**Kick-off: two-armed robot for practising retinal microsurgery**

A university eye clinic wants to study two-handed surgery on retinal vessels with steadier tools than the hand allows. We will build a laboratory robot with two arms: one holds a hollow needle, the other forceps. The surgeon steers it from a separate console. It works on artificial eyes only, in a dry, heated room. We expect to build two systems a year.

**Given**
- Optical table with M6 holes on a 25 mm grid.
- Artificial eye: 26 mm, on a soft 16.3 mm stem, with two 4 mm ports that lean 45° from the optical axis and lie 120° apart. We supply its stand, with fine height adjustment by hand.
- 20 gauge instruments of up to 0.1 kg. The needle has a 5.5 mm handle with a collar. The forceps have an M5 shank and shut when a trigger is pushed 2 mm, with up to 10 N.
- A cabinet with 24 V supply, drivers and stop circuit.

**Targets**
- Each tip reaches the retina out to 45° from the optical axis. Its shaft must not drag the port sideways, even after a control fault in tilt or insertion.
- The forceps turn at least half a turn either way and grip under power.
- Insertion force: 10 N along the tool.
- Tip steps of 10 µm or finer.
- When power fails, no tool may go deeper. One person draws it out by hand, without tools, with at most 20 N.
- Each arm rises at least 40 mm above its port for instrument changes.
- One arm weighs at most 15 kg, so that one person can set it on the table.
- Parts and bought units cost at most €60,000 a system.

We are a small precision machine shop. There is no money for moulds or dies, and one fitter assembles each system with hand tools.

---

**What the eye asks of the tool**

From a port, the retina out to 45° lies 17 to 24 mm deep. With the arm heading within 7° of the port's lean, the shaft must tilt 45° to 89° from the roll axis and swing up to 29° to either side. It must also draw back 3 mm outside the port. The hard cases are the needle at its deepest and the forceps nearly upright.

**1. The port stays still by geometry**

A six-axis arm could hold the pivot point in software, but one control fault would then tear the port. An arc rail centred on the port is safe. At 150 mm radius, 44° of tilt needs 115 mm of arc plus the carriage's length, and a powered 27 mm insertion slide would ride on it beside the other arm.

I choose a linkage of parallelograms. A slider and a crank set tilt and insertion together, and a roll axis passes through the same remote centre. Both drive motors stay behind the eye.

**2. The eye sizes the crank**

The crank's height is the distance from lower tool pivot to port, times the sine of the tilt.
- Forceps, 63 mm from pivot to tip, 17 mm deep at 89°: 46 mm high. A 45 mm crank fails.
- Needle, 50 mm to its tip, 24.2 mm deep at 45°: 25.8 × sin 45° = 18.2 mm. A 55 mm crank then stands at 19.4°, just above its 19° limit.

So the crank is 55 mm, with 19° to 98° of swing. The slider travels 58 mm; entry and retinal work use about 163 to 210 mm of its 158 to 216 mm range. The coupler reaches 63 mm beyond the crank, which keeps the beam's end 58 mm from the port.

**3. Bringing the centre to the port**

An arm with horizontal joints would hold 5 kg at up to 0.4 m, or 20 N m, against gravity. I put shoulder and elbow on vertical axes, which carry no weight in torque. Lengths of 200 and 494 mm cover 430 to 694 mm from the shoulder; the ports are 467 and 470 mm away.

Sideways, 10 N at full reach asks 6.9 N m. A 50 W servo with a 100:1 strain wave unit gives 0.16 × 100 × 0.7 = 11 N m. Its brake holds 16 N m, or 23 N at full reach.

With the elbow bent square, insertion twists the upper arm. Solid, 56 × 25 mm, it gives about 0.09 mm at the tool under 10 N. An open channel of 5 mm wall would be some fifty times softer.

**4. Lift and roll lock themselves**

The cost aim speaks against two more braked servo drives per arm. The lift has a stepper and a Tr8 × 1.5 screw. Its 3.8° lead angle holds down to a friction coefficient of about 0.064, which the PTFE-coated screw has yet to prove. It carries under 5 kg, 49 N, against 200 N rated.

Roll has the same stepper and a 180:1 worm with a 2.6° lead angle. Even 1 kg at 50 mm off the axis needs only 0.5 N m of its 6 N m. Two eccentric bushes set the mesh by ±0.11 mm, so no housing needs a perfect centre distance. A crossed roller bearing carries the beam, and its open bore takes the leads.

**5. Fine motion without loose joints**

- Slider: a 1 mm ball screw in a U-rail, 5 µm a full step. Insertion asks 10 × cos 45° = 7 N of its 100 N.
- Crank: a spur-geared DC motor of 1 N m. Insertion asks at most 10 N × 0.055 m = 0.55 N m. A torsion spring outweighs the linkage by up to 0.18 N m, an estimate, so the sum is 0.73 N m. Spring and tissue push the same way, which keeps the gears on one flank with a light instrument; one of 0.1 kg may outweigh the spring by about 0.02 N m when the crank is low.
- Pivots: 3 × 7 × 3 mm bearings on hardened pins, with shims picked for preload.
- Telescope: an 8 mm preloaded ball spline rated at 3.3 N m. Even 10 N across the forceps' tip gives 10 × 0.063 = 0.63 N m at the tool's lower pivot, and about 0.9 N m at the ball bush.

**6. Getting out without power**

A worm on the crank would trap the tool. Spur gears turn back at 0.5 to 0.9 N m, so pushing square to the crank takes at most 0.9 / 0.055 = 16 N, before the spring helps. The linkage guides the tool out through its port.

**7. Two tools, one linkage**

The needle sits in a plain clamp with its collar against the underside. A steel sleeve, 2 mm across, is bonded over its upper 8 mm and keeps it from bowing. The forceps screw into a coupling on a hollow-shaft stepper. A 15 N linear stepper pushes a rod through that shaft onto the trigger, so grip and spin stay independent.

**8. Leads through the roll axis**

A harness runs from the base to a distributor behind the lift. Leads for slider, crank and tool pass the table's bore and the flange, with loops for the slider's stroke. Their small plugs pass a 16 × 7 mm groove. In the base, loops let the service panel come 80 mm out with its plugs mated.

**Making two systems a year**

The arms are alike, not mirrored, so most pieces are made in fours.
- Positioner, beam and stand: 6061, milled or turned. The column is sawn from square tube; the lift's cover is laser-cut.
- Links and tool heads: 7075, milled; the forceps' coupling is 6061, turned. Link profiles and pivot bores are cut from one side while the blank is solid; gaps come last.
- Pivot pins: 420 stainless, turned, hardened, ground. Springs are wound.
- Forceps' push rod and sleeve, needle's sleeve: 303 stainless.
- Eye post: acetal, turned, with a well that grips the stem.
- Bought: motors, gear units, worm sets, screws, rails, splines, bearings, switches, connectors and the micrometer stage under the eye.

**Assembly and service**

1. Set up the eye stand. Build base and joint drives on the bench.
2. Fit upper arm, forearm and lift.
3. Fit roll bearing, wheel and worm; set the mesh, then add the motor.
4. Build the beam with its screw and bolt it on.
5. Pin the linkage from slider to top link, picking shims.
6. Bolt the arms to the table, pin in the tool heads, draw in the leads and home the axes with no tool in an eye.

The slider's motor comes out from above with the beam in place. The bushes' screws stay in reach for taking up worm wear.

**Check against the brief**

- Retina to 45°: reached by calculation, with 0.4° of crank and 0.8 mm of telescope to spare at the needle's deepest point. That crank angle is worth only 0.5 mm of depth, so the needle's length and the eye's wall are still to be measured. This is for one tool at a time: with both upright, the heads need at least 11 + 6.5 = 17.5 mm between ports 15 mm apart, and would touch. The controller's limits for the pair have to be worked out before release.
- Port not dragged by tilt or insertion: met by geometry, once the positioner has set the centre on the port. That setting is not mechanical.
- Forceps: endless spin, 2 mm of grip stroke and 15 N meet it; the grip's pull on the spin motor's bearings is to be tested.
- 10 N insertion with a 0.1 kg instrument: the driven axes meet it by calculation; the crank is closest, at 0.73 of 1 N m. The spin motor's bearings carry this thrust too and are to be tested. A bare needle would miss it while its tip is free to move sideways: it then bows at π² × 193,000 × 0.026 / (4 × 36.5²) ≈ 9 N. The sleeve over its upper 8 mm cuts the free length to 28.5 mm, which gives π² × 193,000 × 0.026 / (4 × 28.5²) ≈ 15 N; at the deepest point it ends 4 mm short of the port. The forceps' tube, free for 32 mm, bows at about 12 N by the same sum.
- 10 µm steps: the slider's 5 µm meets it one way; play in its nut on reversal is to be tested. Roll steps 0.01° × 24 mm = 4 µm one way, but may lose 0.02 mm on reversal through wheel run-out: missed there. Before release, a spring between table housing and platter must hold the wheel on one flank of the worm; its torque has to be worked out and comes off the roll drive's 6 N m. The crank must resolve 0.01°: to be tested.
- Power failure: the spring pushes outward, and where a 0.1 kg instrument outweighs it, the gears' 0.5 N m holds. A full 10 N push may turn the crank back, but outward. Lift and slider rely on screw friction and motor detent: to be tested. An axis that creeps needs a brake.
- Hand release: 16 N calculated square to the crank; to be tested. Straight along the upright forceps it takes 0.9 / (0.055 × cos 57°) = 30 N and misses the 20 N, so a handle that shows the right way to push must be added.
- Rise above the port: met, 231 + 50 − 232.3 = 48.7 mm against 40 mm.
- Arm mass: about 14 kg estimated; to be weighed.
- Table grid, eye, hand-adjusted height and 24 V: met. Each arm's bolts stand 150 × 100 mm apart, the 16.3 mm stem is a push fit in a 16 mm well, a micrometer sets the height, and all motors and brakes are 24 V types.
- €60,000: not costed; the parts list has to be priced. Like arms, self-locking stepper axes and tool-free processes serve it.

Weak spots I accept: the forceps clear the eye only below 61° of tilt, so tools enter and leave along the port's axis. There is no force sensor.

Not accepted: the gaps at lift and elbow have no guards and can crush a finger. Before release, both arms must stand in an enclosure whose door opens by hand and trips the cabinet's stop circuit. Its size, to clear the sweep of both arms, and the door's switch have to be worked out. The model still lacks this enclosure, the handle for hand release and the spring between table housing and platter.

design.py (build123d, millimetres) builds the pieces and their assembly, and ends with product, the parts list, where each made piece names the folder of its shop programs. Part 1 of 4:

FILE: design.py
"""Two-arm robot for retinal microsurgery, on its optical table, with the eye stand.

Each arm is a SCARA positioner with a lift that carries a roll, slider and crank linkage whose tool always passes
through one point, the remote centre. The pieces of one link share that link's origin.
"""
from itertools import product as pairs
from math import acos, asin, atan2, cos, degrees, dist, hypot, radians, sin, sqrt
from types import SimpleNamespace

from build123d import *


X, Y, Z = Vector(1, 0, 0), Vector(0, 1, 0), Vector(0, 0, 1)
SIDES = (-1, 1)
CUT = Mode.SUBTRACT
ON_BASE = (Align.CENTER, Align.CENTER, Align.MIN)
BELOW = (Align.CENTER, Align.CENTER, Align.MAX)

# ---------------------------------------------------------------- threads and common features
PITCH = {2: 0.4, 2.5: 0.45, 3: 0.5, 4: 0.7, 5: 0.8, 6: 1}
TAP_DRILL = {2: 1.6, 2.5: 2.05, 3: 2.5, 4: 3.3, 5: 4.2, 6: 5}
CLEAR = {2: 2.4, 2.5: 2.9, 3: 3.4, 4: 4.5, 5: 5.5, 6: 6.6}
HEAD = {2: 3.8, 2.5: 4.5, 3: 5.5, 4: 7, 5: 8.5, 6: 10}  # ISO 4762
COUNTERBORE = {2: 4.3, 2.5: 5, 3: 6, 4: 8, 5: 9.5, 6: 11}
SINK = {2: 2.2, 2.5: 2.7, 3: 3.2, 4: 4.4, 5: 5.4, 6: 6.5}
KEY = {2: 1.5, 2.5: 2, 3: 2.5, 4: 3, 5: 4, 6: 5}
SET_KEY = {2: 0.9, 2.5: 1.3, 3: 1.5}  # ISO 4026
FLAT_HEAD, FLAT_KEY = {2: 4.48, 3: 6.72}, {2: 1.3, 3: 2}  # ISO 10642
DOWEL_D = 3
LEAD = 0.3  # lead-in chamfer of seats and shaft ends
PRESS = 0.01  # interference of bearings and dowels
STOP_PRESS = 0.02  # of the stop pins, which take blows
SLIP = 0.04  # play of a part in the channel that locates it
OVERRUN = 1  # degrees from the end of a range to its hard stop


def facing(way, *points):
    """Places at these points whose z looks along way: the mouths of holes, the seats of screws."""
    return [Location(Plane(point, z_dir=way)) for point in points]


def down(places, depth):
    return [place * Pos(0, 0, -depth) for place in places]


def behind(places, depth):
    """The same holes, seen from their other end."""
    return [place * Rot(180, 0, 0) for place in down(places, depth)]


def on(base, places):
    return [base * place for place in places]


def ring(diameter, angles):
    return [(diameter / 2 * cos(radians(a)), diameter / 2 * sin(radians(a))) for a in angles]


def corners(a, b):
    return list(pairs((-a, a), (-b, b)))


def both(size):
    return (-size, size)


def block(xs, ys, zs, mode=Mode.ADD, radius=0, about=Axis.Z):
    """A box between these limits, with its edges along one axis rounded."""
    (x0, x1), (y0, y1), (z0, z1) = sorted(xs), sorted(ys), sorted(zs)
    box = Solid.make_box(x1 - x0, y1 - y0, z1 - z0, Plane((x0, y0, z0)))
    add(box.fillet(radius, box.edges().filter_by(about)) if radius else box, mode=mode)


def boss(places, d, height):
    with Locations(*places):
        Cylinder(d / 2, height, align=ON_BASE)


def hole(places, d, depth, lead=0):
    with Locations(*places):
        Cylinder(d / 2, depth, align=BELOW, mode=CUT)
        if lead:
            Cone(d / 2, d / 2 + lead, lead, align=BELOW, mode=CUT)


def seat(places, d, depth, lead=LEAD):
    """A reamed through hole with a lead-in at both mouths."""
    hole(places, d, depth, lead)
    hole(behind(places, depth), d, lead, lead)


def tapped(places, m, depth):
    """A blind thread, with the tap drill two pitches deeper."""
    hole(places, m, depth)
    hole(places, TAP_DRILL[m], depth + 2 * PITCH[m])


def reamed(places, d, depth, lead=0.2):
    """A blind reamed hole, with its pilot drill a little deeper."""
    hole(places, d, depth, lead)
    hole(places, round(d - 0.2, 1), depth + 0.6)


def sunk(places, m, depth, sink=None):
    """A counterbored hole for a socket cap screw."""
    hole(places, CLEAR[m], depth)
    hole(places, COUNTERBORE[m], sink or SINK[m])


def countersunk(places, m, depth):
    hole(places, CLEAR[m], depth, (FLAT_HEAD[m] - CLEAR[m]) / 2)


def turned(profile, axis=Axis.Z, mode=Mode.ADD):
    """Revolves the outline [(radius, place along the axis), ...]."""
    plane = Plane(axis.position, z_dir=axis.direction)
    outline = Wire.make_polygon([plane.from_local_coords((r, 0, z)) for r, z in profile])
    revolve(Face(outline), axis, mode=mode)


def stepped(start, *steps, lead=LEAD):
    """The outline of a shaft from its steps (diameter, end), both ends chamfered."""
    points, z = [], start
    for d, end in steps:
        points += [(d / 2, z), (d / 2, end)]
        z = end
    first, last = points[0][0], points[-1][0]
    return [(0, start), (first - lead, start), (first, start + lead), *points[1:-1], (last, z - lead), (last - lead, z), (0, z)]


def side_view(y):
    """A sketch plane for x and z; extruding from it runs toward -y."""
    return Plane.XZ.offset(-y)


def threads(places, m, depth, pitch=None, male=False):
    return [{"male": male, "d": m, "pitch": pitch or PITCH[m], "from": list(place.position), "to": list(end.position)}
            for place, end in zip(places, down(places, depth))]


ORIGIN = [Location()]

# ---------------------------------------------------------------- table and eye stand
GRID = 25  # optical table, M6
TABLE_X, TABLE_Y, TABLE_T = both(575), (-187.5, 187.5), 12  # only this piece of the top is drawn
TABLE_MARGIN = 37.5, 12.5  # from the long edges and the ends to the first holes
STAND_X = -2.5
STAND_FOOT = 68, 78, 10
STAND_SLOT = 63
RISER, RISER_TOP = (40, 36), 46
SPACER, SPACER_TOP = (44, 42), 65
STAGE, STAGE_TOP = (44, 40), 109
MICROMETER_AT = -12, 79
POST_D, POST_FOOT_D, POST_FOOT_TOP, POST_TOP = 27, 38, 136, 216.5
CARD, CARD_HOLE = (80, 76, 0.8), POST_D + 0.4
EYE_D, EYE_WALL, EYE_Z, EYE_MOUTH = 26, 1.2, 223.5, 12
PORT_LEAN, PORT_D, RETINA = 45, 4, EYE_D / 2 - EYE_WALL  # the ports lie 120 degrees apart and lean from the optical axis
PORTS = [(Rot(0, 0, turn) * Rot(0, PORT_LEAN, 0) * Pos(0, 0, RETINA + EYE_WALL / 2)).position for turn in (150, 30)]
WASHER_T = 1.6  # ISO 7089 M6
STAND_BOLTS = facing(Z, *[(x * GRID - STAND_X, y * GRID, STAND_FOOT[2]) for x, y in ((-1, -1), (0, -1), (1, -1), (0, 1))])
RISER_SCREWS = facing(-Z, *[(x, 0, 0) for x in both(11)])
STAGE_SCREWS = facing(-Z, *[(x, y, RISER_TOP) for x, y in corners(16, 14)])
POST_STUD, POST_THREAD, POST_WELL = facing(Z, (0, 0, STAGE_TOP)), 14, (16, 14)
EYE_STEM = POST_WELL[0] + 0.3, 20  # the soft stem is a push fit in the post's well; its length is from the eye's centre

# ---------------------------------------------------------------- positioner; the base's origin is on the table under the shoulder
FOOT = 176, 140, 12
COLUMN, COLUMN_WALL, COLUMN_R, COLUMN_TOP = 130, 8, 10, 214
LID_TOP, LID_RIM, RING_D, RING_TOP = 222, 1.5, 90, 235
SOCKET_Z, SOCKET_CUT, SOCKET_FLANGE, SOCKET_PITCH = 165, (36, 65), (43, 93), (32, 83)  # heavy-duty bulkhead housing, size 10B
GLAND_Z, GLAND_CUT, GLAND_FRAME, GLAND_PITCH = 172, (46, 24), (72, 36, 17), 58  # the harness's plugs pass the cut-out, and the frame shuts round it
HARNESS_D = 13
# The board's brass standoff
PILLAR_M = 3  # both threads, major diameter
PILLAR_PITCH = 0.5  # thread pitch
PILLAR_L = 10  # length of the hexagon, the height that it gives
PILLAR_STUD = 6  # stud length
PILLAR_AF = 5.5  # width across flats
PILLAR_DEPTH = 6  # female thread depth
HATCH, HATCH_Z, HATCH_R = (108, 104), 80, 5  # the service panel comes out with the board on it
PANEL, PANEL_BOSS = (130, 110, 3), 5
BOARD = 104, 100, 1.6
PANEL_AT = Location(Plane((COLUMN / 2, 0, HATCH_Z), x_dir=-Z, z_dir=-X))  # z points into the column
BOARD_AT = PANEL_AT * Pos(0, 0, PANEL_BOSS + PILLAR_L)
BOARD_HOLES = corners(46, 44)
BOARD_PLUGS = {"cabinet 24 V": (-30, -36), "cabinet motors": (-38, 0), "cabinet servos": (-26, 40),
               "shoulder": (0, 40), "elbow": (24, 40), "arm motors": (38, 0), "arm sensors": (30, -36)}
ARM, ARM_Z, ARM_T, ARM_END, ARM_WAIST = 200, 236, 25, 70, 56
ARM_PILOT, ARM_SINK = 2, 9
SHOULDER_RANGE, ELBOW_RANGE = (0, 180), (-120, 120)
# Hard stops: two pins in the upper arm run in grooves of shoulder ring and forearm
ARM_STOP, STOP_GROOVE, SHOULDER_STOP_R, ELBOW_STOP_R, STOP_DEPTH = (4, 12), (5, 3.5), 41, 37, 8
ARM_STOPS = facing(-Z, (SHOULDER_STOP_R, 0, 0)) + facing(Z, (ARM - ELBOW_STOP_R, 0, ARM_T))
# Strain wave gear unit, size 17
GEAR_OUT_D, GEAR_D, GEAR_FLANGE_D, GEAR_IN_D = 40, 63, 79, 48
GEAR_FACE, GEAR_SEAT, GEAR_BACK, GEAR_END = -3, -24, -32, -35
GEAR_RATIO, CUP_D = 100, 42.6
ADAPTER_END = -47
# O-rings that keep the grease in: bore, cord, and the diameter and depth of the recess; squeezed 23%, they fill three quarters of it
GEAR_SEAL, SERVO_SEAL = (48, 1.5, 52, 1.15), (30, 1, 32.7, 0.77)
SERVO, SERVO_L, SERVO_CAP, SERVO_PILOT, SERVO_SHAFT, SERVO_EAR = 40, 45, 12, 30, 8, 5  # 40 mm servo flange
BRAKE_L = 14  # spring-applied, between motor and encoder
SERVO_TIP, SERVO_FLAT, HUB_WEB = facing(Z, (0, 0, ADAPTER_END + 25)), 3.5, 3  # the shaft has a flat, and M3 in its end
GEAR_OUT_HOLES = ring(27, range(0, 360, 60))
GEAR_HOLES = ring(71, range(30, 390, 60))
GEAR_SCREWS = facing(-Z, *[(x, y, ADAPTER_END) for x, y in GEAR_HOLES])
SERVO_HOLES = ring(46, (45, 225))
SERVO_SEATS = facing(-Z, *[(x, y, ADAPTER_END) for x, y in SERVO_HOLES])
FOOT_BOLTS = facing(Z, *[(x, y, FOOT[2]) for x, y in corners(3 * GRID, 2 * GRID)])
WALL_HOLES = ring(COLUMN - COLUMN_WALL, range(0, 360, 90))
FOOT_SCREWS = facing(-Z, *[(x, y, 0) for x, y in WALL_HOLES])
LID_SCREWS = facing(Z, *[(x, y, LID_TOP) for x, y in WALL_HOLES])
SOCKET_SCREWS = facing(-X, *[(-COLUMN / 2, y, SOCKET_Z + z) for y, z in corners(SOCKET_PITCH[0] / 2, SOCKET_PITCH[1] / 2)])
GLAND_SCREWS = facing(X, *[(COLUMN / 2, y, GLAND_Z) for y in both(GLAND_PITCH / 2)])
EARTH_SEAT = [Location(Plane((COLUMN_WALL - COLUMN / 2, 30, 90), x_dir=Z, z_dir=X))]  # on a face that is masked from the paint
EARTH_HOLE, EARTH_PALM, EARTH_L, EARTH_TUBE, EARTH_BARREL = 4.3, (8, 1.6), 18, (4.2, 2.6), 7  # M4 ring terminal
BOARD_POSTS = facing(Z, *[(x, y, PANEL_BOSS) for x, y in BOARD_HOLES])
PANEL_SCREWS = facing(-Z, *[(x, y, -PANEL[2]) for x, y in corners(60, 40)])
SHOULDER_SCREWS = facing(Z, *[(x, y, ARM_T) for x, y in GEAR_OUT_HOLES])
ELBOW_SCREWS = facing(-Z, *[(ARM + x, y, 0) for x, y in GEAR_OUT_HOLES])

# ---------------------------------------------------------------- forearm and lift; the origin is the flange's centre with the lift at 0
# Forearm, back plate, rail
LIFT_Z, LIFT_RANGE = 231, (-20, 50)
ELBOW_X = -190
ELBOW_Z = ARM_Z + ARM_T - ARM_PILOT - LIFT_Z
FOREARM_Z, PAD_X, PAD_TOP = (ELBOW_Z - GEAR_FACE, ELBOW_Z - GEAR_SEAT), -141, 72
BACK_X, BACK_Y, BACK_Z = (-129, -119), 42, (-20, 120)
BODY_FRONT, BODY_Y, BODY_Z = -69, 25, (-61, 93)
CHANNEL_X, CHANNEL_Y, CHANNEL_END = -111, 19, -55
RAIL_Z, RAIL_W, RAIL_H = (-50, 90), 15, 10  # 15 mm miniature rail, tapped from behind
RUNNER, RUNNER_BACK, RUNNER_X = (32, 58.8), CHANNEL_X + 4, CHANNEL_X + 16
CARRIAGE_Y, CARRIAGE_Z, RIB_IN = 18, 30, 8
COVER_T, COVER_GAP = 2, 0.5
COVER_SLOT_Y, COVER_SLOT_Z, COVER_SLOT_R = (RIB_IN - COVER_GAP, CARRIAGE_Y + COVER_GAP), (CHANNEL_END, 84), 1  # for the carriage's two ribs
COVER_SCREWS = facing(X, *[(BODY_FRONT + COVER_T, y, z) for y in both(22) for z in (-57, 15, 87)])
LIFT_AXIS, LIFT_SCREW_D, LIFT_LEAD = -82, 8, 1.5
HEAD_FRONT, HEAD_Y, HEAD_FLOOR, HEAD_ROOM, HEAD_R = -67, 32, 105, 26, 5
LIFT_STOP, LIFT_STOP_DEPTH, LIFT_STOP_SEAT = (4, 16), 6, facing(-Z, (-90, 15, BODY_Z[1]))  # the carriage meets this pin short of the bearing
TOP_FRONT, TOP_Y, TOP_Z = -58, 44, 134
NUT_FLANGE, NUT_D = (22, 3.5), 10.2
BOX_X, BOX_Y, BOX_Z, BOX_GRIP = (-163, BACK_X[0]), 36, (82, TOP_Z), 9
BOX_MID_X = sum(BOX_X) / 2
M8_PLUG, M16_PLUG, TRUNK_GLAND = (10, 32), (18.5, 50), (24, 26)  # diameter and length, with the socket
BOX_SOCKETS = {  # way, place and size of the keyed plug of each lead; the harness is wired in through a gland
    "harness": (Z, (BOX_MID_X, 0, BOX_Z[1]), TRUNK_GLAND), "lift": (Z, (BOX_MID_X, -27, BOX_Z[1]), M8_PLUG),
    "elbow": (Y, (BOX_MID_X, BOX_Y, 120), M16_PLUG),
    **{name: (Y, (BOX_MID_X + x, BOX_Y, 94), M8_PLUG) for name, x in zip(("lift switch", "roll"), both(9))},
    **{name: (-Y, (BOX_MID_X + x, -BOX_Y, z), M8_PLUG) for name, (z, x) in zip(
        ("slider switch", "slider", "grip", "crank", "roll switch", "spin"), pairs((90, 108, 126), both(9)))}}
PAD_SCREWS = facing(X, *[(BACK_X[1], y, z) for y in both(34) for z in (65, 39)])
BODY_SCREWS = facing(-X, *[(BACK_X[0], y, z) for y in both(13) for z in (-12, 82)])
FLANK_SCREWS = facing(-Y, (-95, -BODY_Y, 81)) + facing(Y, (-95, BODY_Y, 85))
HEAD_SCREWS = facing(-X, *[(BACK_X[0], y, z) for y in both(18) for z in (99, 113)])
BOX_SCREWS = facing(-X, *[(BACK_X[0], y, sum(BOX_Z) / 2) for y in both(29)])
RAIL_SCREWS = facing(-X, *[(BACK_X[1], 0, z) for z in range(-40, 81, 40)])
TOP_SCREWS = facing(Z, *[(x, y, TOP_Z) for x, y in ((-108, -26), (-108, 26), (-76, 26))])  # the plug box covers the fourth corner
# Inductive home switches M5 x 0.5 sense steel at 1.5; their targets pass them sideways at a gap that the lock nut sets
SWITCH_D, SWITCH_PITCH, SWITCH_L, SWITCH_GAP = 5, 0.5, 25, 0.5
LIFT_SWITCH = facing(-X, (BACK_X[1], 12, -40))  # the runner covers it 2 before the bottom
LIFT_SWITCH_FACE = down(LIFT_SWITCH, RUNNER_BACK - SWITCH_GAP - BACK_X[1])
LIFT_MOTOR = Pos(LIFT_AXIS, 0, TOP_Z)
LIFT_BEARINGS = facing(-Z, (LIFT_AXIS, 0, BODY_Z[1])) + facing(Z, (LIFT_AXIS, 0, HEAD_FLOOR))
LIFT_END_BEARING = facing(-Z, (LIFT_AXIS, 0, BODY_Z[0]))
NUT_SEATS = facing(Z, *[(LIFT_AXIS + x, y, CARRIAGE_Z) for x, y in ring(16, range(45, 360, 90))])

# NEMA 17, 11 and 8 steppers: the face is z = 0, the shaft points to -z and is ordered at this reach; the plug box lies at -y
STEP42 = SimpleNamespace(side=42, length=38, pitch=31, screw=3, thread=4.5, pilot=22, boss=2, corner=3, shaft=5, reach=13)
STEP28 = SimpleNamespace(side=28, length=32, pitch=23, screw=2.5, thread=2.5, pilot=22, boss=2, corner=1.5, shaft=5, reach=10.5)
STEP20 = SimpleNamespace(side=20, length=30, pitch=16, screw=2, thread=2.5, pilot=15, boss=1.5, corner=1.5, shaft=4, reach=12.5)
MOTOR_GRIP = 4.5  # of plate under the heads of a NEMA 17's screws
PLUG_BOX = 34, 20, (3, 35)
KNOB_Z, KNOB_D, KNOB_STEM, KNOB_H, KNOB_RIM = 40, 25, 13, 14, 5
KNOB_SCREW = facing(X, (KNOB_STEM / 2, 0, KNOB_Z + 4.5))
BIG_COUPLING = SimpleNamespace(d=16, length=18, bores=(5, 5), z=-13.5, screw=3, spread=3.5)
SMALL_COUPLING = SimpleNamespace(d=13, length=13, bores=(3, 5), z=-11, screw=2.5, spread=3.5)
# Flanged ball bearings: bore, outside, width, flange, flange width
F683, F684 = (3, 7, 3, 8.1, 0.8), (4, 9, 4, 10.3, 1)  # pivots, and the floating ends of both screws
# The locating pairs. One bearing takes each way of thrust, and bears half its static rating: 710 N on the lift, 420 on the worm and 245
# on the slider, whose motors stall at 400, 280 and 200 N
F636, F606, F624 = (6, 22, 7, 25, 1.5), (6, 17, 6, 19, 1.2), (4, 13, 5, 15, 1)
# ISO 4035 nuts clamp the inner rings and a shim solid against the shaft's shoulder, so the shim alone sets the preload
NUT_M4, NUT_M6, SHAFT_THREAD, PAIR_SHIM = (4, 7), (6, 10), 4, 1

# ---------------------------------------------------------------- rotary table and flange; x is the roll axis, 0 at the flange's face
CASE_X, CASE_Y, CASE_SHOULDER, CASE_TOP, CASE_BOSS, CASE_CORNER, CASE_BEVEL = (-66, -21), 54, 39, 62, 32, 6, 3
CASE_TOP_SCREW = facing(Z, (-60, 14, CASE_TOP))
CASE_FLOOR, CASE_BORE, CASE_RELIEF, GROOVE = -56, 24, 70, (16, 7)  # the small plugs at the beam's end of the leads pass this groove
CORNER_HOLES, CORNER_SINK = facing(X, *[(CASE_X[1], y, z) for y, z in ((-45, 33), (-43, -43), (43, -43))]), 12
FLANK_HOLES = facing(-Y, *[(x, -CASE_Y, z) for x, z in pairs((-54, -32), (14, -33))])
# Bolted crossed roller bearing
ROLL_D = 35  # bore
ROLL_OD = 95  # outer diameter
ROLL_B = 15  # width
ROLL_PITCH = 66  # rollers' circle
ROLL_ROLLER = 6.0  # roller diameter, about
ROLL_N = 8  # holes in each ring
ROLL_PCI = 45  # inner ring's holes' circle
ROLL_TH = 4  # inner ring's thread, right through
ROLL_PCO = 83  # outer ring's holes' circle
ROLL_HOLE = 4.5  # outer ring's screw hole
ROLL_HEAD = 8  # counterbore diameter
ROLL_SINK = 4.4  # counterbore depth
ROLL_BEARING = Location(Plane((CASE_FLOOR, 0, 0), x_dir=Y, z_dir=X))
OUTER_TURN = 22.5  # keeps the outer ring's screws clear of the leads' groove
WHEEL_X, WHEEL_D, HUB_D = (-39, -31), 90, 56
WORM_X, WORM_D, WORM_RATIO = -35, 11, 180
WORM_Z = (WHEEL_D + WORM_D) / 2
# Each worm bearing lies in an eccentric bush. Turned alike by their slotted ears, the two move the worm 0.11 into or out of mesh
ECCENTRIC_D, ECCENTRIC_L, THROW = 20, 8, 0.6
EAR_D, EAR_T, EAR, EAR_SLOT_R, EAR_SWING, EAR_RISE = 22, 2, (29, 17), 25, 11, 6
ECCENTRICS = [Location(Plane((WORM_X, side * CASE_BOSS, WORM_Z), x_dir=(-X).rotate(Axis.Y, EAR_RISE), z_dir=side * Y)) * Pos(-THROW, 0, 0) for side in SIDES]
EAR_SCREWS = [place * Pos(EAR_SLOT_R, 0, EAR_T) for place in ECCENTRICS]
WORM_SEAT = Pos(THROW, 0, EAR_T)
PLATE_Y, PLATE_BOTTOM = CASE_Y + 8, 12
FLANGE_D, FLANGE_T, FLANGE_PILOT, PILOT_H = 100, 14, 94, 1.5
PLATTER_BACK, PLATTER_BORE, PLATTER_END = -20.5, 26, -50
WIRE_HOLE, WIRE_HOLE_Z = 25, 9
FLANGE_ANGLES = 73, 107, 163, 197, 253, 287, 343, 17
FLANGE_HOLES = facing(X, *[(0, y, z) for y, z in ring(80, FLANGE_ANGLES)])
FLANGE_SCREWS = FLANGE_HOLES[::2]
SPARE_HOLES, SPARE_D = facing(X, *[(0, y, z) for y, z in ring(76, range(45, 360, 90))]), 13
OUTER_SCREWS = facing(X, *[(CASE_FLOOR + ROLL_B, y, z) for y, z in ring(ROLL_PCO, [OUTER_TURN + a for a in range(0, 360, 45)])])
PLATTER_SCREWS = facing(X, *[(PILOT_H - FLANGE_T, y, z) for y, z in ring(ROLL_PCI, range(0, 360, 45))])
CASE_SCREWS = facing(X, *[(CASE_FLOOR, y, z) for y, z in corners(12, 21)])
RUNNER_SCREWS = facing(X, *[(CASE_X[0], y, z) for y, z in corners(12.5, 12.5)])
PLATE_SCREWS = facing(Y, *[(-61, PLATE_Y, z) for z in (17, 31)])
PLATE_DOWELS = facing(Y, (-61, CASE_Y, 24), (-32, CASE_Y, 32))
WORM_BEARINGS = [place * WORM_SEAT for place in ECCENTRICS]
WORM_MOTOR = Location(Plane((WORM_X, PLATE_Y, WORM_Z), x_dir=-X, z_dir=Y))
ROLL_SWITCH = facing(-Y, (-26, -CASE_Y, 0))
FLAG_CIRCLE = 84
ROLL_FLAG = facing(-X, (PLATTER_BACK, *ring(FLAG_CIRCLE, [222])[0]))  # it passes the switch 3 degrees before the range ends
ROLL_SWITCH_FACE = down(ROLL_SWITCH, CASE_Y - (FLAG_CIRCLE + DOWEL_D) / 2 - SWITCH_GAP)
ROLL_RANGE = -45, 45
# Hard stops: a pin at the top of the platter meets one of two pins across the housing
ROLL_STOP_D, ROLL_PIN_L, ROLL_STOP_L = 5, 16, 30
ROLL_PIN = facing(X, (PILOT_H - FLANGE_T, 0, FLAG_CIRCLE / 2))
ROLL_STOP_Z = round(FLAG_CIRCLE / 2 * cos(radians(ROLL_RANGE[1] + OVERRUN)) - ROLL_STOP_D, 1)
ROLL_STOPS = facing(-Y, (-26, -CASE_Y, ROLL_STOP_Z)) + facing(Y, (-25.5, CASE_Y, ROLL_STOP_Z))
STRAP_Y, STRAP_HALF, STRAP_T, PAD_T = (-52, -42), 15.5, 3, 5  # a foam pad presses the leads into their groove
STRAP_SCREWS = facing(-X, *[(CASE_X[0] - STRAP_T, sum(STRAP_Y) / 2, z) for z in both(11.5)])

# ---------------------------------------------------------------- beam
BEAM_IN, BEAM_OUT = 17, 22
ROOT_Z, TIP_Z = (-34, 8), (-28.5, -11)
STEP_X, KINK_X, SIDE_END, FLOOR_END = (111, 121), 195, 232, 236
WELL_X, WELL_Z, FLOOR_Z = 89, -27.5, -21.5
HINGE_X, NOSE_END, NOSE_Z, NOSE_EARS, EYE_HALF = 241, 246, -6, 14, 7.5
SCREW_Z, SCREW_D, SCREW_LEAD = -12, 6, 1
TRACK_X, TRACK_Y, TRACK_TOP, TRACK_IN, TRACK_FLOOR = (WELL_X, 226), 15, -9, 10, -18
DRIVE_X, DRIVE_TOP, WINDOW_X, WINDOW_Y, WINDOW_Z = (53, 87), 3.5, (57, 78), 8.5, -20
BLOCK_Y, END_TOP = 16.5, -4
LIP_Z = FLOOR_Z + 2  # the floor's two lips locate track and end block
SIDE_HOLES = [(x, -30.5) for x in (40, 70, 100)] + [(x, -25) for x in (140, 180, 220)]
SIDE_SCREWS = {side: facing(side * Y, *[(x, side * BEAM_OUT, z) for x, z in SIDE_HOLES]) for side in SIDES}
SIDE_ROOTS = {side: facing(-X, *[(0, side * (BEAM_IN + BEAM_OUT) / 2, z) for z in (2, -20)]) for side in SIDES}
FLOOR_ROOTS = facing(-X, *[(0, y, -30.7) for y in both(5.5)])
ROOT_DOWELS = facing(-X, *[(0, y, -30.7) for y in both(13)])
NOSE_SCREWS = facing(X, *[(NOSE_END, y, -24.5) for y in both(12)])
NOSE_DOWELS = facing(X, *[(NOSE_END, y, -24.5) for y in both(4)])
TRACK_SCREWS = facing(-Z, *[(x, y, TIP_Z[0]) for x in (128, 166, 204) for y in both(12.5)])
DRIVE_SCREWS = facing(-Z, *[(x, y, ROOT_Z[0]) for x in (64, 74) for y in both(4.5)])
DRIVE_DOWELS = facing(-Z, (58, 12, ROOT_Z[0]), (82, -12, ROOT_Z[0]))
END_SCREWS = facing(-Z, *[((TRACK_X[1] + FLOOR_END) / 2 - 2, y, TIP_Z[0]) for y in both(8)])
SLIDER_MOTOR = Location(Plane((DRIVE_X[0], 0, SCREW_Z), x_dir=Z, z_dir=-X))
# The slider motor sits on its pilot under its upper two screws, so that it comes out from above with the beam in place;
# they go 2.2 into its face threads, which are 2.5 deep as sold
SLIDER_MOTOR_SCREWS, SLIDER_MOTOR_SINK = facing(X, *[(DRIVE_X[1], y, SCREW_Z + STEP28.pitch / 2) for y in both(STEP28.pitch / 2)]), 6.2
SCREW_BEARINGS = facing(-X, (WINDOW_X[1], 0, SCREW_Z)) + facing(X, (DRIVE_X[1], 0, SCREW_Z))
END_BEARING = facing(-X, (TRACK_X[1], 0, SCREW_Z))
SLIDER_SWITCH = (163, 185), (10.5, 14.5), (TRACK_TOP, TRACK_TOP + 2.6)  # bistable

# ---------------------------------------------------------------- linkage; every link has its first pivot as origin
FEET, CRANK, REACH, RISE, MOTOR_ARM = 35, 55, 63, 42, 33
SLIDER_RANGE, CRANK_RANGE = (158, 216), (19, 98)  # wherever the slider stands, the crank alone draws either tool out to its port
CRANK_MID = 53  # at this crank angle the slider has its whole stroke; above it, the bar's clip ends the way back sooner
MOTOR_AT = -35, 24  # from the rear crank's foot
FRONT_KNEE, REAR_KNEE = (36, -6), (17, 4)
LINK_W, EYE_D_OUT, EYE_D_IN, BLEND, FORK_R = 8, 10, 9, 6, 3.2
CHEEK, GAP = 3, 1
NARROW = 9.5
WIDE = NARROW + GAP + CHEEK
WEB, DECK, DECK_Z = (16.5, 23), (9, 23), 1.5  # cross pieces of coupler and top link; guide link and tool head clear them down to 30 degrees of tilt
PIN_D, PIN_HEAD, PIN_GRIP, PIN_SCREW = 3, (4.2, 1), 4.8, 2  # grip and set screws
PIN_SHANK = PIN_D - 0.01  # hardened and ground; slides into bearing and link
PIN_L = CHEEK + GAP + PIN_GRIP
FLANGE_RECESS, SHIM_D = 8.3, 4.5  # each bearing lies flush in its cheek, and a shim ring fills the gap beside its inner ring
ROD_Y, ROD_HALF = -8.5, 5  # middle and half width of the lugs that the drive rod grips
ROD_L = hypot(*MOTOR_AT)
SLIDER_Z, SLIDER_WIDE, TONGUE = (-6, 0), (-24, -7), (-FEET - 31, 3)
BRACKET_Y, BRACKET_D, ARM_HUB, ARM_FACE = (-7, -3), 38, 13, -7.5
GEARMOTOR_D, GEARMOTOR_L, GEARMOTOR_BOSS, GEARMOTOR_SHAFT, SHAFT_FLAT = 35, 34, 10, 5, 2
GEARMOTOR_AT = MOTOR_AT[0] - FEET, MOTOR_AT[1]
SLIDER_SCREWS = facing(Z, *[(x - FEET / 2, y, SLIDER_Z[1]) for x, y in corners(5, 6.5)])
SLIDER_DOWELS, SLIDER_DOWEL_DEPTH = facing(Z, *[(side * 9 - FEET / 2, side * 3.5, SLIDER_Z[0]) for side in SIDES]), 3
MAGNET, MAGNET_SEAT = (3, 3), facing(Z, (-15.5, 12.5, SLIDER_Z[0]))  # flips the slider's switch near mid stroke, at 190
BRACKET_SCREWS = facing(-Y, *[(x - FEET, BRACKET_Y[0], -0.5) for x in (-23.5, -15)])
BRACKET_DOWELS = facing(-Y, *[(x - FEET, BRACKET_Y[0], -0.5) for x in (-28, -10.5)])
GEARMOTOR_HOLES = ring(28, (90, 270))
GEARMOTOR_SCREWS = facing(-Y, *[(GEARMOTOR_AT[0] + x, BRACKET_Y[0], GEARMOTOR_AT[1] + z) for x, z in GEARMOTOR_HOLES])
# Hard stops: the motor arm swings between two pins of the bracket, and homes on the lower one
CRANK_STOP_R = 15.5
CRANK_STOP_TURN = OVERRUN + degrees(asin((LINK_W + DOWEL_D) / 2 / CRANK_STOP_R))
CRANK_STOPS = facing(Y, *[(GEARMOTOR_AT[0] + x, BRACKET_Y[1], GEARMOTOR_AT[1] + z)
                          for x, z in ring(2 * CRANK_STOP_R, (CRANK_RANGE[0] - CRANK_STOP_TURN, CRANK_RANGE[1] + CRANK_STOP_TURN))])
ARM_SCREWS = [facing(way, Y * (ROD_Y - ROD_HALF + ARM_FACE) / 2 + way * ARM_HUB / 2)[0] for way in (Z, -X)]  # on the flat, and square to it
# A torsion spring between rear crank and drive rod outweighs the linkage: 0.25 N m at the crank's lowest and 0.06 at its highest.
WIRE_D, COIL_D, COIL_PITCH, COILS, COIL_Y, LEG_OVER = 1.3, 10.5, 1.35, 6, 9.6, 3
SPRING_SLACK = 122  # the crank angle at which it would be free
PEG_L, CRANK_PEG, ROD_PEG = 6, 11, 20  # each leg bears on a peg, so far from the pivot
CRANK_PEG_SEAT = facing(Y, (MOTOR_ARM + CRANK_PEG, WIDE, 0))
ROD_PEG_SEAT = facing(Y, (ROD_L - ROD_PEG, ROD_Y + ROD_HALF + GAP + CHEEK, 0))
ARBOR = 4.3, 8, 8  # the coil's sleeve rides on the long head of that pivot's inner pin
# Bar and bush are a preloaded ball spline, which bears the tool's tilting moment without play
BAR_D, BAR_L, TENON_D, BAR_SEAT, BAR_GROOVE = 8, 98.5, 5, 6, 0.6
BUSH, BUSH_Z, BARREL_Z, GUIDE_WIDE, GUIDE_IN = (15, 25), 3, (2, 27), 9, 8
BUSH_SEAT = BUSH[0] + 0.03  # the bush is bonded in, as a press would raise its preload
BAR_OUT, CLIP = 68, (6, 12, 0.7)  # a DIN 6799 clip stops the guide link so far from the nose hinge, with its bush still full
CLIP_Z = BAR_OUT + BUSH_Z + BUSH[1]

# ---------------------------------------------------------------- tool heads; z runs up the tool from the lower pivot
CLAMP_X, CLAMP_Y, CLAMP_WINDOW = (-12, 6.5), 7, (18, 37)
HANDLE_D, HANDLE_TOP, NEEDLE_TIP = 5.5, 97, -50
NEEDLE_SLEEVE = 2, 8  # diameter and length; it shortens the needle's free length, so that 10 N doesn't bow it
CLAMP_SCREWS = facing(X, *[(CLAMP_X[1], 0, z) for z in (6, 12)])
FRAME_X, FRAME_IN, FRAME_CHEEK, FRAME_DECK, FRAME_LUG, FRAME_REBATE = (-16, 11), 10.5, -2, 3.5, 6, (-12, 37)
FRAME_Z = -EYE_D_IN / 2, RISE + EYE_D_IN / 2
GRIP_Z, GRIP_D, GRIP_L, GRIP_EARS, GRIP_NOSE, LEG_Y = (71, 75), 25, 16, 17, 8, 9
SPIN_MOTOR = Pos(0, 0, FRAME_DECK)
SPIN_SCREWS = facing(-Z, *[(x, y, FRAME_Z[0]) for x, y in corners(STEP20.pitch / 2, STEP20.pitch / 2)])
LEG_SCREWS = facing(-X, *[(FRAME_X[0], y, RISE) for y in both(4)])
GRIP_SEATS = facing(Z, *[(0, y, GRIP_Z[1]) for y in both(GRIP_EARS)])
SLEEVE_D, SLEEVE_Z, PLUNGER_D, MANDREL_D = 7, (46, 56), 3, 2
SLEEVE_MID = sum(SLEEVE_Z) / 2
SLEEVE_SCREWS = facing(X, *[(SLEEVE_D / 2, 0, SLEEVE_MID + z) for z in both(2.5)])
CHUCK_D, CHUCK_Z, CHUCK_STEP = 11, (-17, -1), -9
CHUCK_MOUTH, SHANK_PILOT, SHANK_M, CHUCK_THREAD = facing(-Z, (0, 0, CHUCK_Z[0])), (5.5, 1.5), 5, 6.8  # the forceps screw in
CHUCK_SCREW = facing(X, (CHUCK_D / 2, 0, -6.8))
FORCEPS_TIP, GAUGE, GAUGE_BORE, HUB_END = -63, 0.9, 0.6, CHUCK_Z[0] - 14
# The jaws' wire is anchored in the hub and stands still
TRIGGER_Z, TRIGGER_D, GRIP_STROKE, SHANK_TOP = -9.5, 2.1, 2, -11.5
ANCHOR_Z, ANCHOR, SPRING_Z, TUBE_Z = -18.5, (0.8, 3.6), (-29, -23), (FORCEPS_TIP + 4, -20)
JAW_L, JAW_W, JAW_OPEN = 6, 0.3, 0.4  # from the root to the tip; width; each tip from the axis
JAW = (0.06, 0), (0.14, 2), (0.4, 4), (0.46, 4.8), (JAW_OPEN, JAW_L), (0.52, JAW_L), (0.6, 4.8), (0.52, 4), (0.26, 2), (0.2, 0)  # from the axis, from the root

# ---------------------------------------------------------------- the pose
TABLE_TOP = Pos(0, 0, TABLE_T)
STAND = TABLE_TOP * Pos(STAND_X, 0, 0)
SPAN = HINGE_X + REACH - ELBOW_X  # elbow to remote centre


def positioner(shoulder, centre):
    """Headings of upper arm and beam that bring the remote centre to this point, with the elbow behind."""
    span = dist(shoulder, centre[:2])
    hand = 1 if shoulder[0] < 0 else -1
    line = 90 - degrees(atan2(centre[0] - shoulder[0], centre[1] - shoulder[1]))
    corner = lambda a, b, opposite: degrees(acos((a * a + b * b - opposite * opposite) / (2 * a * b)))
    return line + hand * corner(ARM, span, SPAN), line - hand * corner(SPAN, span, ARM)


def posed(side, shoulder, centre, foot, crank):
    """Where each link of one arm lies."""
    upper, heading = positioner(shoulder, centre)
    mid = foot + CRANK * cos(radians(crank)), CRANK * sin(radians(crank))
    lean = degrees(atan2(mid[1], HINGE_X - mid[0])) - 90
    at = {"base": TABLE_TOP * Pos(*shoulder) * Rot(0, 0, 0 if shoulder[0] < 0 else 180)}
    at["upper arm"] = TABLE_TOP * Pos(*shoulder, ARM_Z) * Rot(0, 0, upper)
    at["forearm"] = at["upper arm"] * Pos(ARM, 0, LIFT_Z - ARM_Z) * Rot(0, 0, heading - upper) * Pos(-ELBOW_X, 0, 0)
    at["shoulder gear"] = at["base"] * Pos(0, 0, ARM_Z + ARM_PILOT)
    at["elbow gear"] = at["forearm"] * Pos(ELBOW_X, 0, ELBOW_Z) * Rot(180, 0, 0)
    at["carriage"] = at["beam"] = beam = at["forearm"] * Pos(0, 0, centre[2] - LIFT_Z)
    at["slider"] = beam * Pos(foot, 0, 0)
    at["front crank"] = at["slider"] * Rot(0, -crank, 0)
    at["rear crank"] = at["slider"] * Pos(-FEET, 0, 0) * Rot(0, -crank, 0)
    at["motor arm"] = at["slider"] * Pos(GEARMOTOR_AT[0], 0, GEARMOTOR_AT[1]) * Rot(0, -crank, 0)
    at["drive rod"] = at["motor arm"] * Pos(MOTOR_ARM, 0, 0) * Rot(0, crank + degrees(atan2(MOTOR_AT[1], -MOTOR_AT[0])), 0)
    at["coupler"] = beam * Pos(mid[0], 0, mid[1])
    at["guide link"] = at["coupler"] * Rot(0, lean, 0)
    at["bar"] = beam * Pos(HINGE_X, 0, 0) * Rot(0, lean, 0)
    at["top link"] = at["guide link"] * Pos(0, 0, RISE) * Rot(0, -lean, 0)
    at["tool head"] = at["coupler"] * Pos(REACH, 0, 0) * Rot(0, lean, 0)
    return SimpleNamespace(side=side, at=at, shoulder=shoulder, centre=centre, foot=foot, crank=crank, upper=upper, heading=heading)


LEFT = posed("left", (-19 * GRID, 2 * GRID), (0.5, -1.5, 215), foot=175, crank=45.5)
RIGHT = posed("right", (19 * GRID, 0), (5, 4.5, 231.5), foot=174, crank=61)
ARMS = LEFT, RIGHT


def pivot(inner, outers, x, z, half, key, y=0):
    """A hinge of the linkage: the inner link holds two pins, each under a set screw that is turned from the direction key.
    Each pin's head clamps its inner rings and their shims against the inner link, which locates the outer links sideways."""
    key = Vector(cos(radians(key)), 0, sin(radians(key)))
    mouths = lambda out: [facing(side * Y, (x, y + side * out, z))[0] for side in SIDES]
    faces = [mouths(half + (k + 1) * (GAP + CHEEK)) for k in range(len(outers))]
    screws = facing(key, *[Vector(x, y + side * (half - PIN_GRIP / 2), z) + key * EYE_D_IN / 2 for side in SIDES])
    return SimpleNamespace(inner=inner, outers=outers, at=(x, y, z), half=half, mouths=mouths(half), faces=faces, screws=screws)


PIVOTS = {
    "front foot": pivot("slider", ["front crank"], 0, 0, NARROW, 110),
    "rear foot": pivot("slider", ["rear crank"], -FEET, 0, NARROW, 110),
    "arm tip": pivot("motor arm", ["drive rod"], MOTOR_ARM, 0, ROD_HALF, 0, ROD_Y),
    "crank lug": pivot("rear crank", ["drive rod"], MOTOR_ARM, 0, ROD_HALF, -90, ROD_Y),
    "crank top": pivot("rear crank", ["coupler"], CRANK, 0, WIDE, 90),
    "nose": pivot("bar", ["beam"], 0, 0, EYE_HALF, 0),
    "middle": pivot("guide link", ["front crank", "coupler"], 0, 0, NARROW, 0),
    "guide top": pivot("guide link", ["top link"], 0, RISE, WIDE, 0),
    "head foot": pivot("tool head", ["coupler"], 0, 0, WIDE, 0),
    "head top": pivot("tool head", ["top link"], 0, RISE, WIDE, 0),
}


def pin_holes(*names):
    """The reamed hole across an inner link, and the threads of its two set screws."""
    for name in names:
        seat(PIVOTS[name].mouths[:1], PIN_D, 2 * PIVOTS[name].half, 0.2)
        hole(PIVOTS[name].screws, PIN_SCREW, EYE_D_IN / 2)


def bearing_seats(points, half, y=0, sink=0):
    mouths, depth = facing(Y, *[(x, y + half, z) for x, z in points]), F683[4] + sink
    hole(mouths + behind(mouths, 2 * half), FLANGE_RECESS, depth)
    seat(down(mouths, depth), F683[1] - PRESS, 2 * (half - depth), 0.2)


def link_outline(spine, eyes):
    """A link seen from the side: a bar along the spine, with blended eyes [(x, z, diameter), ...]."""
    with BuildSketch() as outline:
        for a, b in zip(spine, spine[1:]):
            SlotCenterPoint(((a[0] + b[0]) / 2, (a[1] + b[1]) / 2), b, LINK_W)
        for x, z, d in eyes:
            with Locations((x, z)):
                Circle(d / 2)
        fillet(sharp_corners(outline.face()), BLEND)
    return outline.sketch


def sharp_corners(face):
    edges = face.outer_wire().edges()
    ways = lambda v: [e.tangent_at(k) for e in edges for k in (0, 1) if (e.position_at(k) - Vector(v)).length < 1e-5]
    return [v for v in face.outer_wire().vertices() if ways(v)[0].cross(ways(v)[1]).length > 1e-3]


def fork(xs, half, y=0):
    """The gap between a link's cheeks."""
    block(xs, (y - half, y + half), both(20), CUT, FORK_R)


def stop_groove(face, radius, limits):
    """The arc that a stop pin runs in, cut into this face."""
    with BuildSketch(face) as groove:
        SlotArc(Edge.make_circle(radius, start_angle=limits[0] - OVERRUN, end_angle=limits[1] + OVERRUN), STOP_GROOVE[0])
    extrude(groove.sketch, -STOP_GROOVE[1], mode=CUT)


# ================================================================ made pieces: positioner
def make_base_foot():
    with BuildPart() as foot:
        block(both(FOOT[0] / 2), both(FOOT[1] / 2), (0, FOOT[2]), radius=COLUMN_R)
        sunk(FOOT_BOLTS, 6, FOOT[2])  # the service panel draws straight out over them
        sunk(FOOT_SCREWS, 4, FOOT[2])
    return foot.part


def make_base_column():
    with BuildPart() as column:
        with BuildSketch(Plane.XY.offset(FOOT[2])):
            RectangleRounded(COLUMN, COLUMN, COLUMN_R)
            offset(amount=-COLUMN_WALL, mode=CUT)
        extrude(amount=COLUMN_TOP - FOOT[2])
        tapped(down(FOOT_SCREWS, FOOT[2]) + down(LID_SCREWS, LID_TOP - COLUMN_TOP), 4, 10)
        for wall, z, size in ((-COLUMN / 2, SOCKET_Z, SOCKET_CUT), (COLUMN / 2 - COLUMN_WALL, GLAND_Z, GLAND_CUT)):
            block((wall, wall + COLUMN_WALL), both(size[0] / 2), (z - size[1] / 2, z + size[1] / 2), CUT, HATCH_R, Axis.X)
        hole(SOCKET_SCREWS + GLAND_SCREWS + EARTH_SEAT, 4, COLUMN_WALL)
        with BuildSketch(Plane(PANEL_AT)):
            RectangleRounded(*HATCH, HATCH_R)
        extrude(amount=COLUMN_WALL, mode=CUT)
        hole(on(PANEL_AT, down(PANEL_SCREWS, PANEL[2])), 4, COLUMN_WALL)
    return column.part


def make_service_panel():
    with BuildPart() as panel:
        block(both(PANEL[0] / 2), both(PANEL[1] / 2), (-PANEL[2], 0), radius=HATCH_R)
        block(both(HATCH[0] / 2 - 0.3), both(HATCH[1] / 2 - 0.3), (0, PANEL_BOSS), radius=HATCH_R)
        hole(PANEL_SCREWS, CLEAR[4], PANEL[2])
        hole(BOARD_POSTS, PILLAR_M, PANEL_BOSS + PANEL[2])
    return panel.part


def make_base_lid():
    with BuildPart() as lid:
        block(both(COLUMN / 2 + LID_RIM), both(COLUMN / 2 + LID_RIM), (COLUMN_TOP, LID_TOP), radius=COLUMN_R + LID_RIM)
        seat(facing(Z, (0, 0, LID_TOP)), GEAR_D, LID_TOP - COLUMN_TOP, 0.5)
        hole(facing(Z, *[(x, y, LID_TOP) for x, y in GEAR_HOLES]), CLEAR[4], LID_TOP - COLUMN_TOP)
        sunk(LID_SCREWS, 4, LID_TOP - COLUMN_TOP)
    return lid.part


def make_shoulder_ring():
    height = RING_TOP - LID_TOP
    with BuildPart() as collar:
        turned(stepped(0, (RING_D, height), lead=0.5))
        seat(facing(Z, (0, 0, height)), GEAR_D, height, 0.5)
        hole(facing(Z, *[(x, y, height) for x, y in GEAR_HOLES]), 4, height)
        stop_groove(Plane.XY.offset(height), SHOULDER_STOP_R, SHOULDER_RANGE)
    return collar.part


def make_motor_adapter():
    with BuildPart() as adapter:
        turned(stepped(ADAPTER_END, (GEAR_FLANGE_D, GEAR_BACK), lead=0.5))
        top, bottom = facing(Z, (0, 0, GEAR_BACK)), facing(-Z, (0, 0, ADAPTER_END))
        hole(top, *GEAR_SEAL[2:])
        hole(bottom, *SERVO_SEAL[2:])
        hole(down(top, GEAR_SEAL[3]), GEAR_IN_D, GEAR_BACK - GEAR_END + 0.3 - GEAR_SEAL[3], LEAD)
        hole(down(bottom, SERVO_SEAL[3]), SERVO_PILOT, GEAR_BACK - ADAPTER_END, LEAD)
        hole(GEAR_SCREWS, CLEAR[4], GEAR_BACK - ADAPTER_END)
        tapped(SERVO_SEATS, 4, 8.2)
    return adapter.part


def make_upper_arm():
    """Solid, because the bent forearm loads it in torsion."""
    with BuildPart() as arm:
        with BuildSketch() as outline:
            with Locations((0, 0), (ARM, 0)):
                Circle(ARM_END / 2)
            Rectangle(ARM, ARM_WAIST, align=(Align.MIN, Align.CENTER))
            fillet(sharp_corners(outline.face()), ARM_END)
        extrude(amount=ARM_T)
        reamed(ARM_STOPS, ARM_STOP[0] - STOP_PRESS, STOP_DEPTH, LEAD)
        hole(facing(-Z, (0, 0, 0)) + facing(Z, (ARM, 0, ARM_T)), GEAR_OUT_D, ARM_PILOT, 0.5)
        sunk(SHOULDER_SCREWS + ELBOW_SCREWS, 5, ARM_T, ARM_SINK)
    return arm.part


def make_forearm():
    with BuildPart() as forearm:
        with BuildSketch(Plane.XY.offset(FOREARM_Z[0])):
            with Locations((ELBOW_X, 0)):
                Circle(BACK_Y)
                Rectangle(BACK_X[0] - ELBOW_X, 2 * BACK_Y, align=(Align.MIN, Align.CENTER))
        extrude(amount=FOREARM_Z[1] - FOREARM_Z[0])
        block((PAD_X, BACK_X[0]), both(BACK_Y), (FOREARM_Z[1], PAD_TOP))
        seat(facing(Z, (ELBOW_X, 0, FOREARM_Z[1])), GEAR_D, FOREARM_Z[1] - FOREARM_Z[0], 0.5)
        tapped(facing(Z, *[(ELBOW_X + x, y, FOREARM_Z[1]) for x, y in GEAR_HOLES]), 4, 13.5)
        stop_groove(Plane((ELBOW_X, 0, FOREARM_Z[0]), x_dir=-X, z_dir=-Z), ELBOW_STOP_R, ELBOW_RANGE)
        pad = down(PAD_SCREWS, BACK_X[1] - BACK_X[0])
        hole(pad[::2], 5, BACK_X[0] - PAD_X)
        tapped(pad[1::2], 5, 13)
    return forearm.part


def make_back_plate():
    thick = BACK_X[1] - BACK_X[0]
    with BuildPart() as plate:
        block(BACK_X, both(BACK_Y), BACK_Z)
        sunk(PAD_SCREWS, 5, thick)
        sunk(BODY_SCREWS + HEAD_SCREWS, 4, thick)
        hole(BOX_SCREWS, 4, thick)
    return plate.part


def make_lift_body():
    wall, end = CHANNEL_X - BACK_X[1], CHANNEL_END - BODY_Z[0]
    with BuildPart() as body:
        block((BACK_X[1], BODY_FRONT), both(BODY_Y), BODY_Z)
        block((CHANNEL_X, 0), both(CHANNEL_Y), (CHANNEL_END, BODY_Z[1] + 20), CUT, 7.5, Axis.X)
        sunk(RAIL_SCREWS, 4, wall)
        hole(down(BODY_SCREWS, BACK_X[1] - BACK_X[0]), 4, wall)
        hole(LIFT_END_BEARING, F684[1] - PRESS, end, 0.2)
        hole(LIFT_SWITCH, SWITCH_D, wall)
        hole(FLANK_SCREWS, 3, BODY_Y - CHANNEL_Y)
        tapped(down(COVER_SCREWS, COVER_T), 2, 5)
    return body.part


def make_lift_cover():
    xs = BODY_FRONT, BODY_FRONT + COVER_T
    with BuildPart() as cover:
        block(xs, both(BODY_Y), (BODY_Z[0], BODY_Z[1] - COVER_GAP))
        for side in SIDES:
            block(xs, [side * y for y in COVER_SLOT_Y], COVER_SLOT_Z, CUT, COVER_SLOT_R, Axis.X)
        countersunk(COVER_SCREWS, 2, COVER_T)
    return cover.part


def make_lift_head():
    with BuildPart() as head:
        block((BACK_X[1], HEAD_FRONT), both(HEAD_Y), (BODY_Z[1], BACK_Z[1]))
        fillet(head.edges().filter_by(Axis.Z).group_by(Axis.X)[-1], HEAD_R)
        hole(facing(Z, (LIFT_AXIS, 0, BACK_Z[1])), HEAD_ROOM, BACK_Z[1] - HEAD_FLOOR)
        seat(LIFT_BEARINGS[:1], F636[1] - PRESS, HEAD_FLOOR - BODY_Z[1])
        reamed(LIFT_STOP_SEAT, LIFT_STOP[0] - STOP_PRESS, LIFT_STOP_DEPTH, LEAD)
        tapped(down(HEAD_SCREWS, BACK_X[1] - BACK_X[0]) + down(TOP_SCREWS, TOP_Z - BACK_Z[1]), 4, 8)
        key_z = TOP_Z + BIG_COUPLING.z - BIG_COUPLING.spread
        hole(facing(X, (HEAD_FRONT, 0, key_z)), 3.4, HEAD_FRONT - LIFT_AXIS)  # for the coupling's key
    return head.part

def motor_threads(motor, place=Location(), depth=0):
    """The threads in a motor's face, or the seats of their screws so far in front of it."""
    return behind([place * Pos(x, y) for x, y in corners(motor.pitch / 2, motor.pitch / 2)], depth)


def make_lift_top_plate():
    thick = TOP_Z - BACK_Z[1]
    with BuildPart() as plate:
        block((BACK_X[0], TOP_FRONT), both(TOP_Y), (BACK_Z[1], TOP_Z))
        hole([LIFT_MOTOR], STEP42.pilot, thick, LEAD)
        sunk(motor_threads(STEP42, LIFT_MOTOR, thick), STEP42.screw, thick, thick - MOTOR_GRIP)
        sunk(TOP_SCREWS, 4, thick)
    return plate.part


def make_lift_carriage():
    thick = CASE_X[0] - RUNNER_X
    with BuildPart() as carriage:
        block((RUNNER_X, CASE_X[0]), both(CARRIAGE_Y), both(CARRIAGE_Z))
        block((BODY_FRONT - COVER_GAP, CASE_X[0]), both(RIB_IN), both(CARRIAGE_Z), CUT)  # passes behind the cover
        hole(facing(Z, (LIFT_AXIS, 0, CARRIAGE_Z)), NUT_D + 0.2, 2 * CARRIAGE_Z, LEAD)
        sunk(RUNNER_SCREWS, 3, thick, thick - 9)
        tapped(NUT_SEATS, 3, 7.5)
        tapped(down(CASE_SCREWS, CASE_FLOOR - CASE_X[0]), 4, 8.5)
    return carriage.part


def make_knob():
    with BuildPart() as knob:
        turned(stepped(KNOB_Z, (KNOB_STEM, KNOB_Z + KNOB_H - KNOB_RIM), (KNOB_D, KNOB_Z + KNOB_H), lead=0.5))
        hole(facing(-Z, (0, 0, KNOB_Z)), STEP42.shaft, KNOB_H, LEAD)
        hole(KNOB_SCREW, 3, KNOB_STEM / 2)
    return knob.part


# ================================================================ made pieces: rotary table
def make_table_housing():
    low = CASE_Y - CASE_CORNER
    half = [(low, -CASE_Y), (CASE_Y, -low), (CASE_Y, CASE_SHOULDER - CASE_BEVEL), (CASE_Y - CASE_BEVEL, CASE_SHOULDER),
            (CASE_BOSS, CASE_SHOULDER), (CASE_BOSS, CASE_TOP)]
    floor = CASE_FLOOR - CASE_X[0]
    with BuildPart() as housing:
        with BuildSketch(Plane.YZ.offset(CASE_X[0])):
            Polygon(*half, *[(-y, z) for y, z in reversed(half)], align=None)
        extrude(amount=CASE_X[1] - CASE_X[0])
        hole(facing(X, (CASE_X[1], 0, 0)), ROLL_OD, CASE_X[1] - CASE_FLOOR, 0.5)
        hole(facing(X, (CASE_FLOOR, 0, 0)), CASE_RELIEF, 0.5)
        hole(facing(X, (CASE_FLOOR, 0, 0)), CASE_BORE, floor)
        block((CASE_X[0], CASE_X[0] + GROOVE[1]), (-CASE_Y, 0), both(GROOVE[0] / 2), CUT)  # the leads' way to the bore
        hole(down(OUTER_SCREWS, ROLL_B), 4, floor)
        sunk(CASE_SCREWS, 4, floor, 5)
        seat(ECCENTRICS[:1], ECCENTRIC_D, 2 * CASE_BOSS)
        tapped(down(EAR_SCREWS, EAR_T), 3, 7)
        tapped(CASE_TOP_SCREW, 4, 7.5)
        tapped(down(PLATE_SCREWS, PLATE_Y - CASE_Y), 4, 9.5)
        hole(ROLL_SWITCH, SWITCH_D, CASE_Y - ROLL_OD / 2 + 1)
        tapped(down(STRAP_SCREWS, STRAP_T), 3, 6)
        reamed(PLATE_DOWELS, DOWEL_D - PRESS, 6)
        hole(ROLL_STOPS, ROLL_STOP_D - STOP_PRESS, 16, LEAD)
        sunk(CORNER_HOLES, 5, CASE_X[1] - CASE_X[0], CORNER_SINK)
        tapped(FLANK_HOLES, 3, 5)
    return housing.part


def make_eccentric_bush():
    with BuildPart() as bush:
        with BuildSketch() as ear:
            Circle(EAR_D / 2)
            RectangleRounded(*EAR, 3, align=(Align.MIN, Align.CENTER))
            fillet(sharp_corners(ear.face()), BLEND)
            SlotArc(Edge.make_circle(EAR_SLOT_R, start_angle=-EAR_SWING, end_angle=EAR_SWING), CLEAR[3], mode=CUT)
        extrude(amount=EAR_T)
        turned(stepped(-ECCENTRIC_L, (ECCENTRIC_D - 0.02, EAR_T)))
        seat([WORM_SEAT], F606[1] - PRESS, EAR_T + ECCENTRIC_L, 0.2)
    return bush.part


def make_lead_clamp():
    with BuildPart() as strap:
        block((CASE_X[0] - STRAP_T, CASE_X[0]), STRAP_Y, both(STRAP_HALF), radius=2, about=Axis.X)
        hole(STRAP_SCREWS, CLEAR[3], STRAP_T)
    return strap.part


def make_worm_motor_plate():
    thick, half = PLATE_Y - CASE_Y, STEP42.side / 2
    with BuildPart() as plate:
        with BuildSketch(side_view(PLATE_Y)) as outline:
            Polygon((CASE_X[0], PLATE_BOTTOM), (WORM_X + half, PLATE_BOTTOM), (WORM_X + half, WORM_Z + half), (WORM_X - half, WORM_Z + half),
                    (WORM_X - half, CASE_SHOULDER), (CASE_X[0], CASE_SHOULDER), align=None)
            inside = lambda v: dist((v.X, v.Y), (WORM_X - half, CASE_SHOULDER)) < 1
            fillet([v for v in outline.vertices() if not inside(v)], 2)
            fillet([v for v in outline.vertices() if inside(v)], BLEND)
        extrude(amount=thick)
        seat(down(PLATE_DOWELS, -thick), DOWEL_D, thick, 0.2)
        hole([WORM_MOTOR], STEP42.pilot, thick, LEAD)
        sunk(motor_threads(STEP42, WORM_MOTOR, thick), STEP42.screw, thick, thick - MOTOR_GRIP)
        hole(PLATE_SCREWS, CLEAR[4], thick)
    return plate.part


def make_platter():
    face = PILOT_H - FLANGE_T
    with BuildPart() as platter:
        turned(stepped(PLATTER_END, (ROLL_D - 0.02, WHEEL_X[1]), (HUB_D, PLATTER_BACK), (FLANGE_D, -FLANGE_T - 0.2),
                       (FLANGE_PILOT - 0.04, face)), Axis.X)
        seat(facing(X, (face, 0, 0)), PLATTER_BORE, face - PLATTER_END, 1)
        sunk(PLATTER_SCREWS, 4, face - WHEEL_X[1])
        hole(down(FLANGE_HOLES, -face), 4, face - PLATTER_BACK)
        hole(ROLL_FLAG, DOWEL_D - PRESS, face - PLATTER_BACK)
        hole(ROLL_PIN, ROLL_STOP_D - STOP_PRESS, face - PLATTER_BACK, LEAD)
    return platter.part


def make_left_flange():
    back = FLANGE_T - PILOT_H
    with BuildPart() as flange:
        turned(stepped(-FLANGE_T, (FLANGE_D, 0), lead=0.5), Axis.X)
        hole(facing(-X, (-FLANGE_T, 0, 0)), FLANGE_PILOT, PILOT_H, LEAD)
        hole(facing(X, (0, 0, WIRE_HOLE_Z)), WIRE_HOLE, back, 0.5)
        sunk(FLANGE_HOLES, 4, back)
        sunk(down(SIDE_ROOTS[-1] + SIDE_ROOTS[1], -back), 2.5, back)
        sunk(down(FLOOR_ROOTS, -back), 3, back)
        seat(down(ROOT_DOWELS, -back), DOWEL_D, back, 0.2)
    return flange.part


def make_right_flange():
    with BuildPart() as flange:
        add(make_left_flange())
        hole(SPARE_HOLES, CLEAR[6], FLANGE_T)
        hole(SPARE_HOLES, SPARE_D, 8)
    return flange.part


# ================================================================ made pieces: beam
UNDERSIDE = [(0, ROOT_Z[0]), (STEP_X[0], ROOT_Z[0]), (STEP_X[1], TIP_Z[0])]
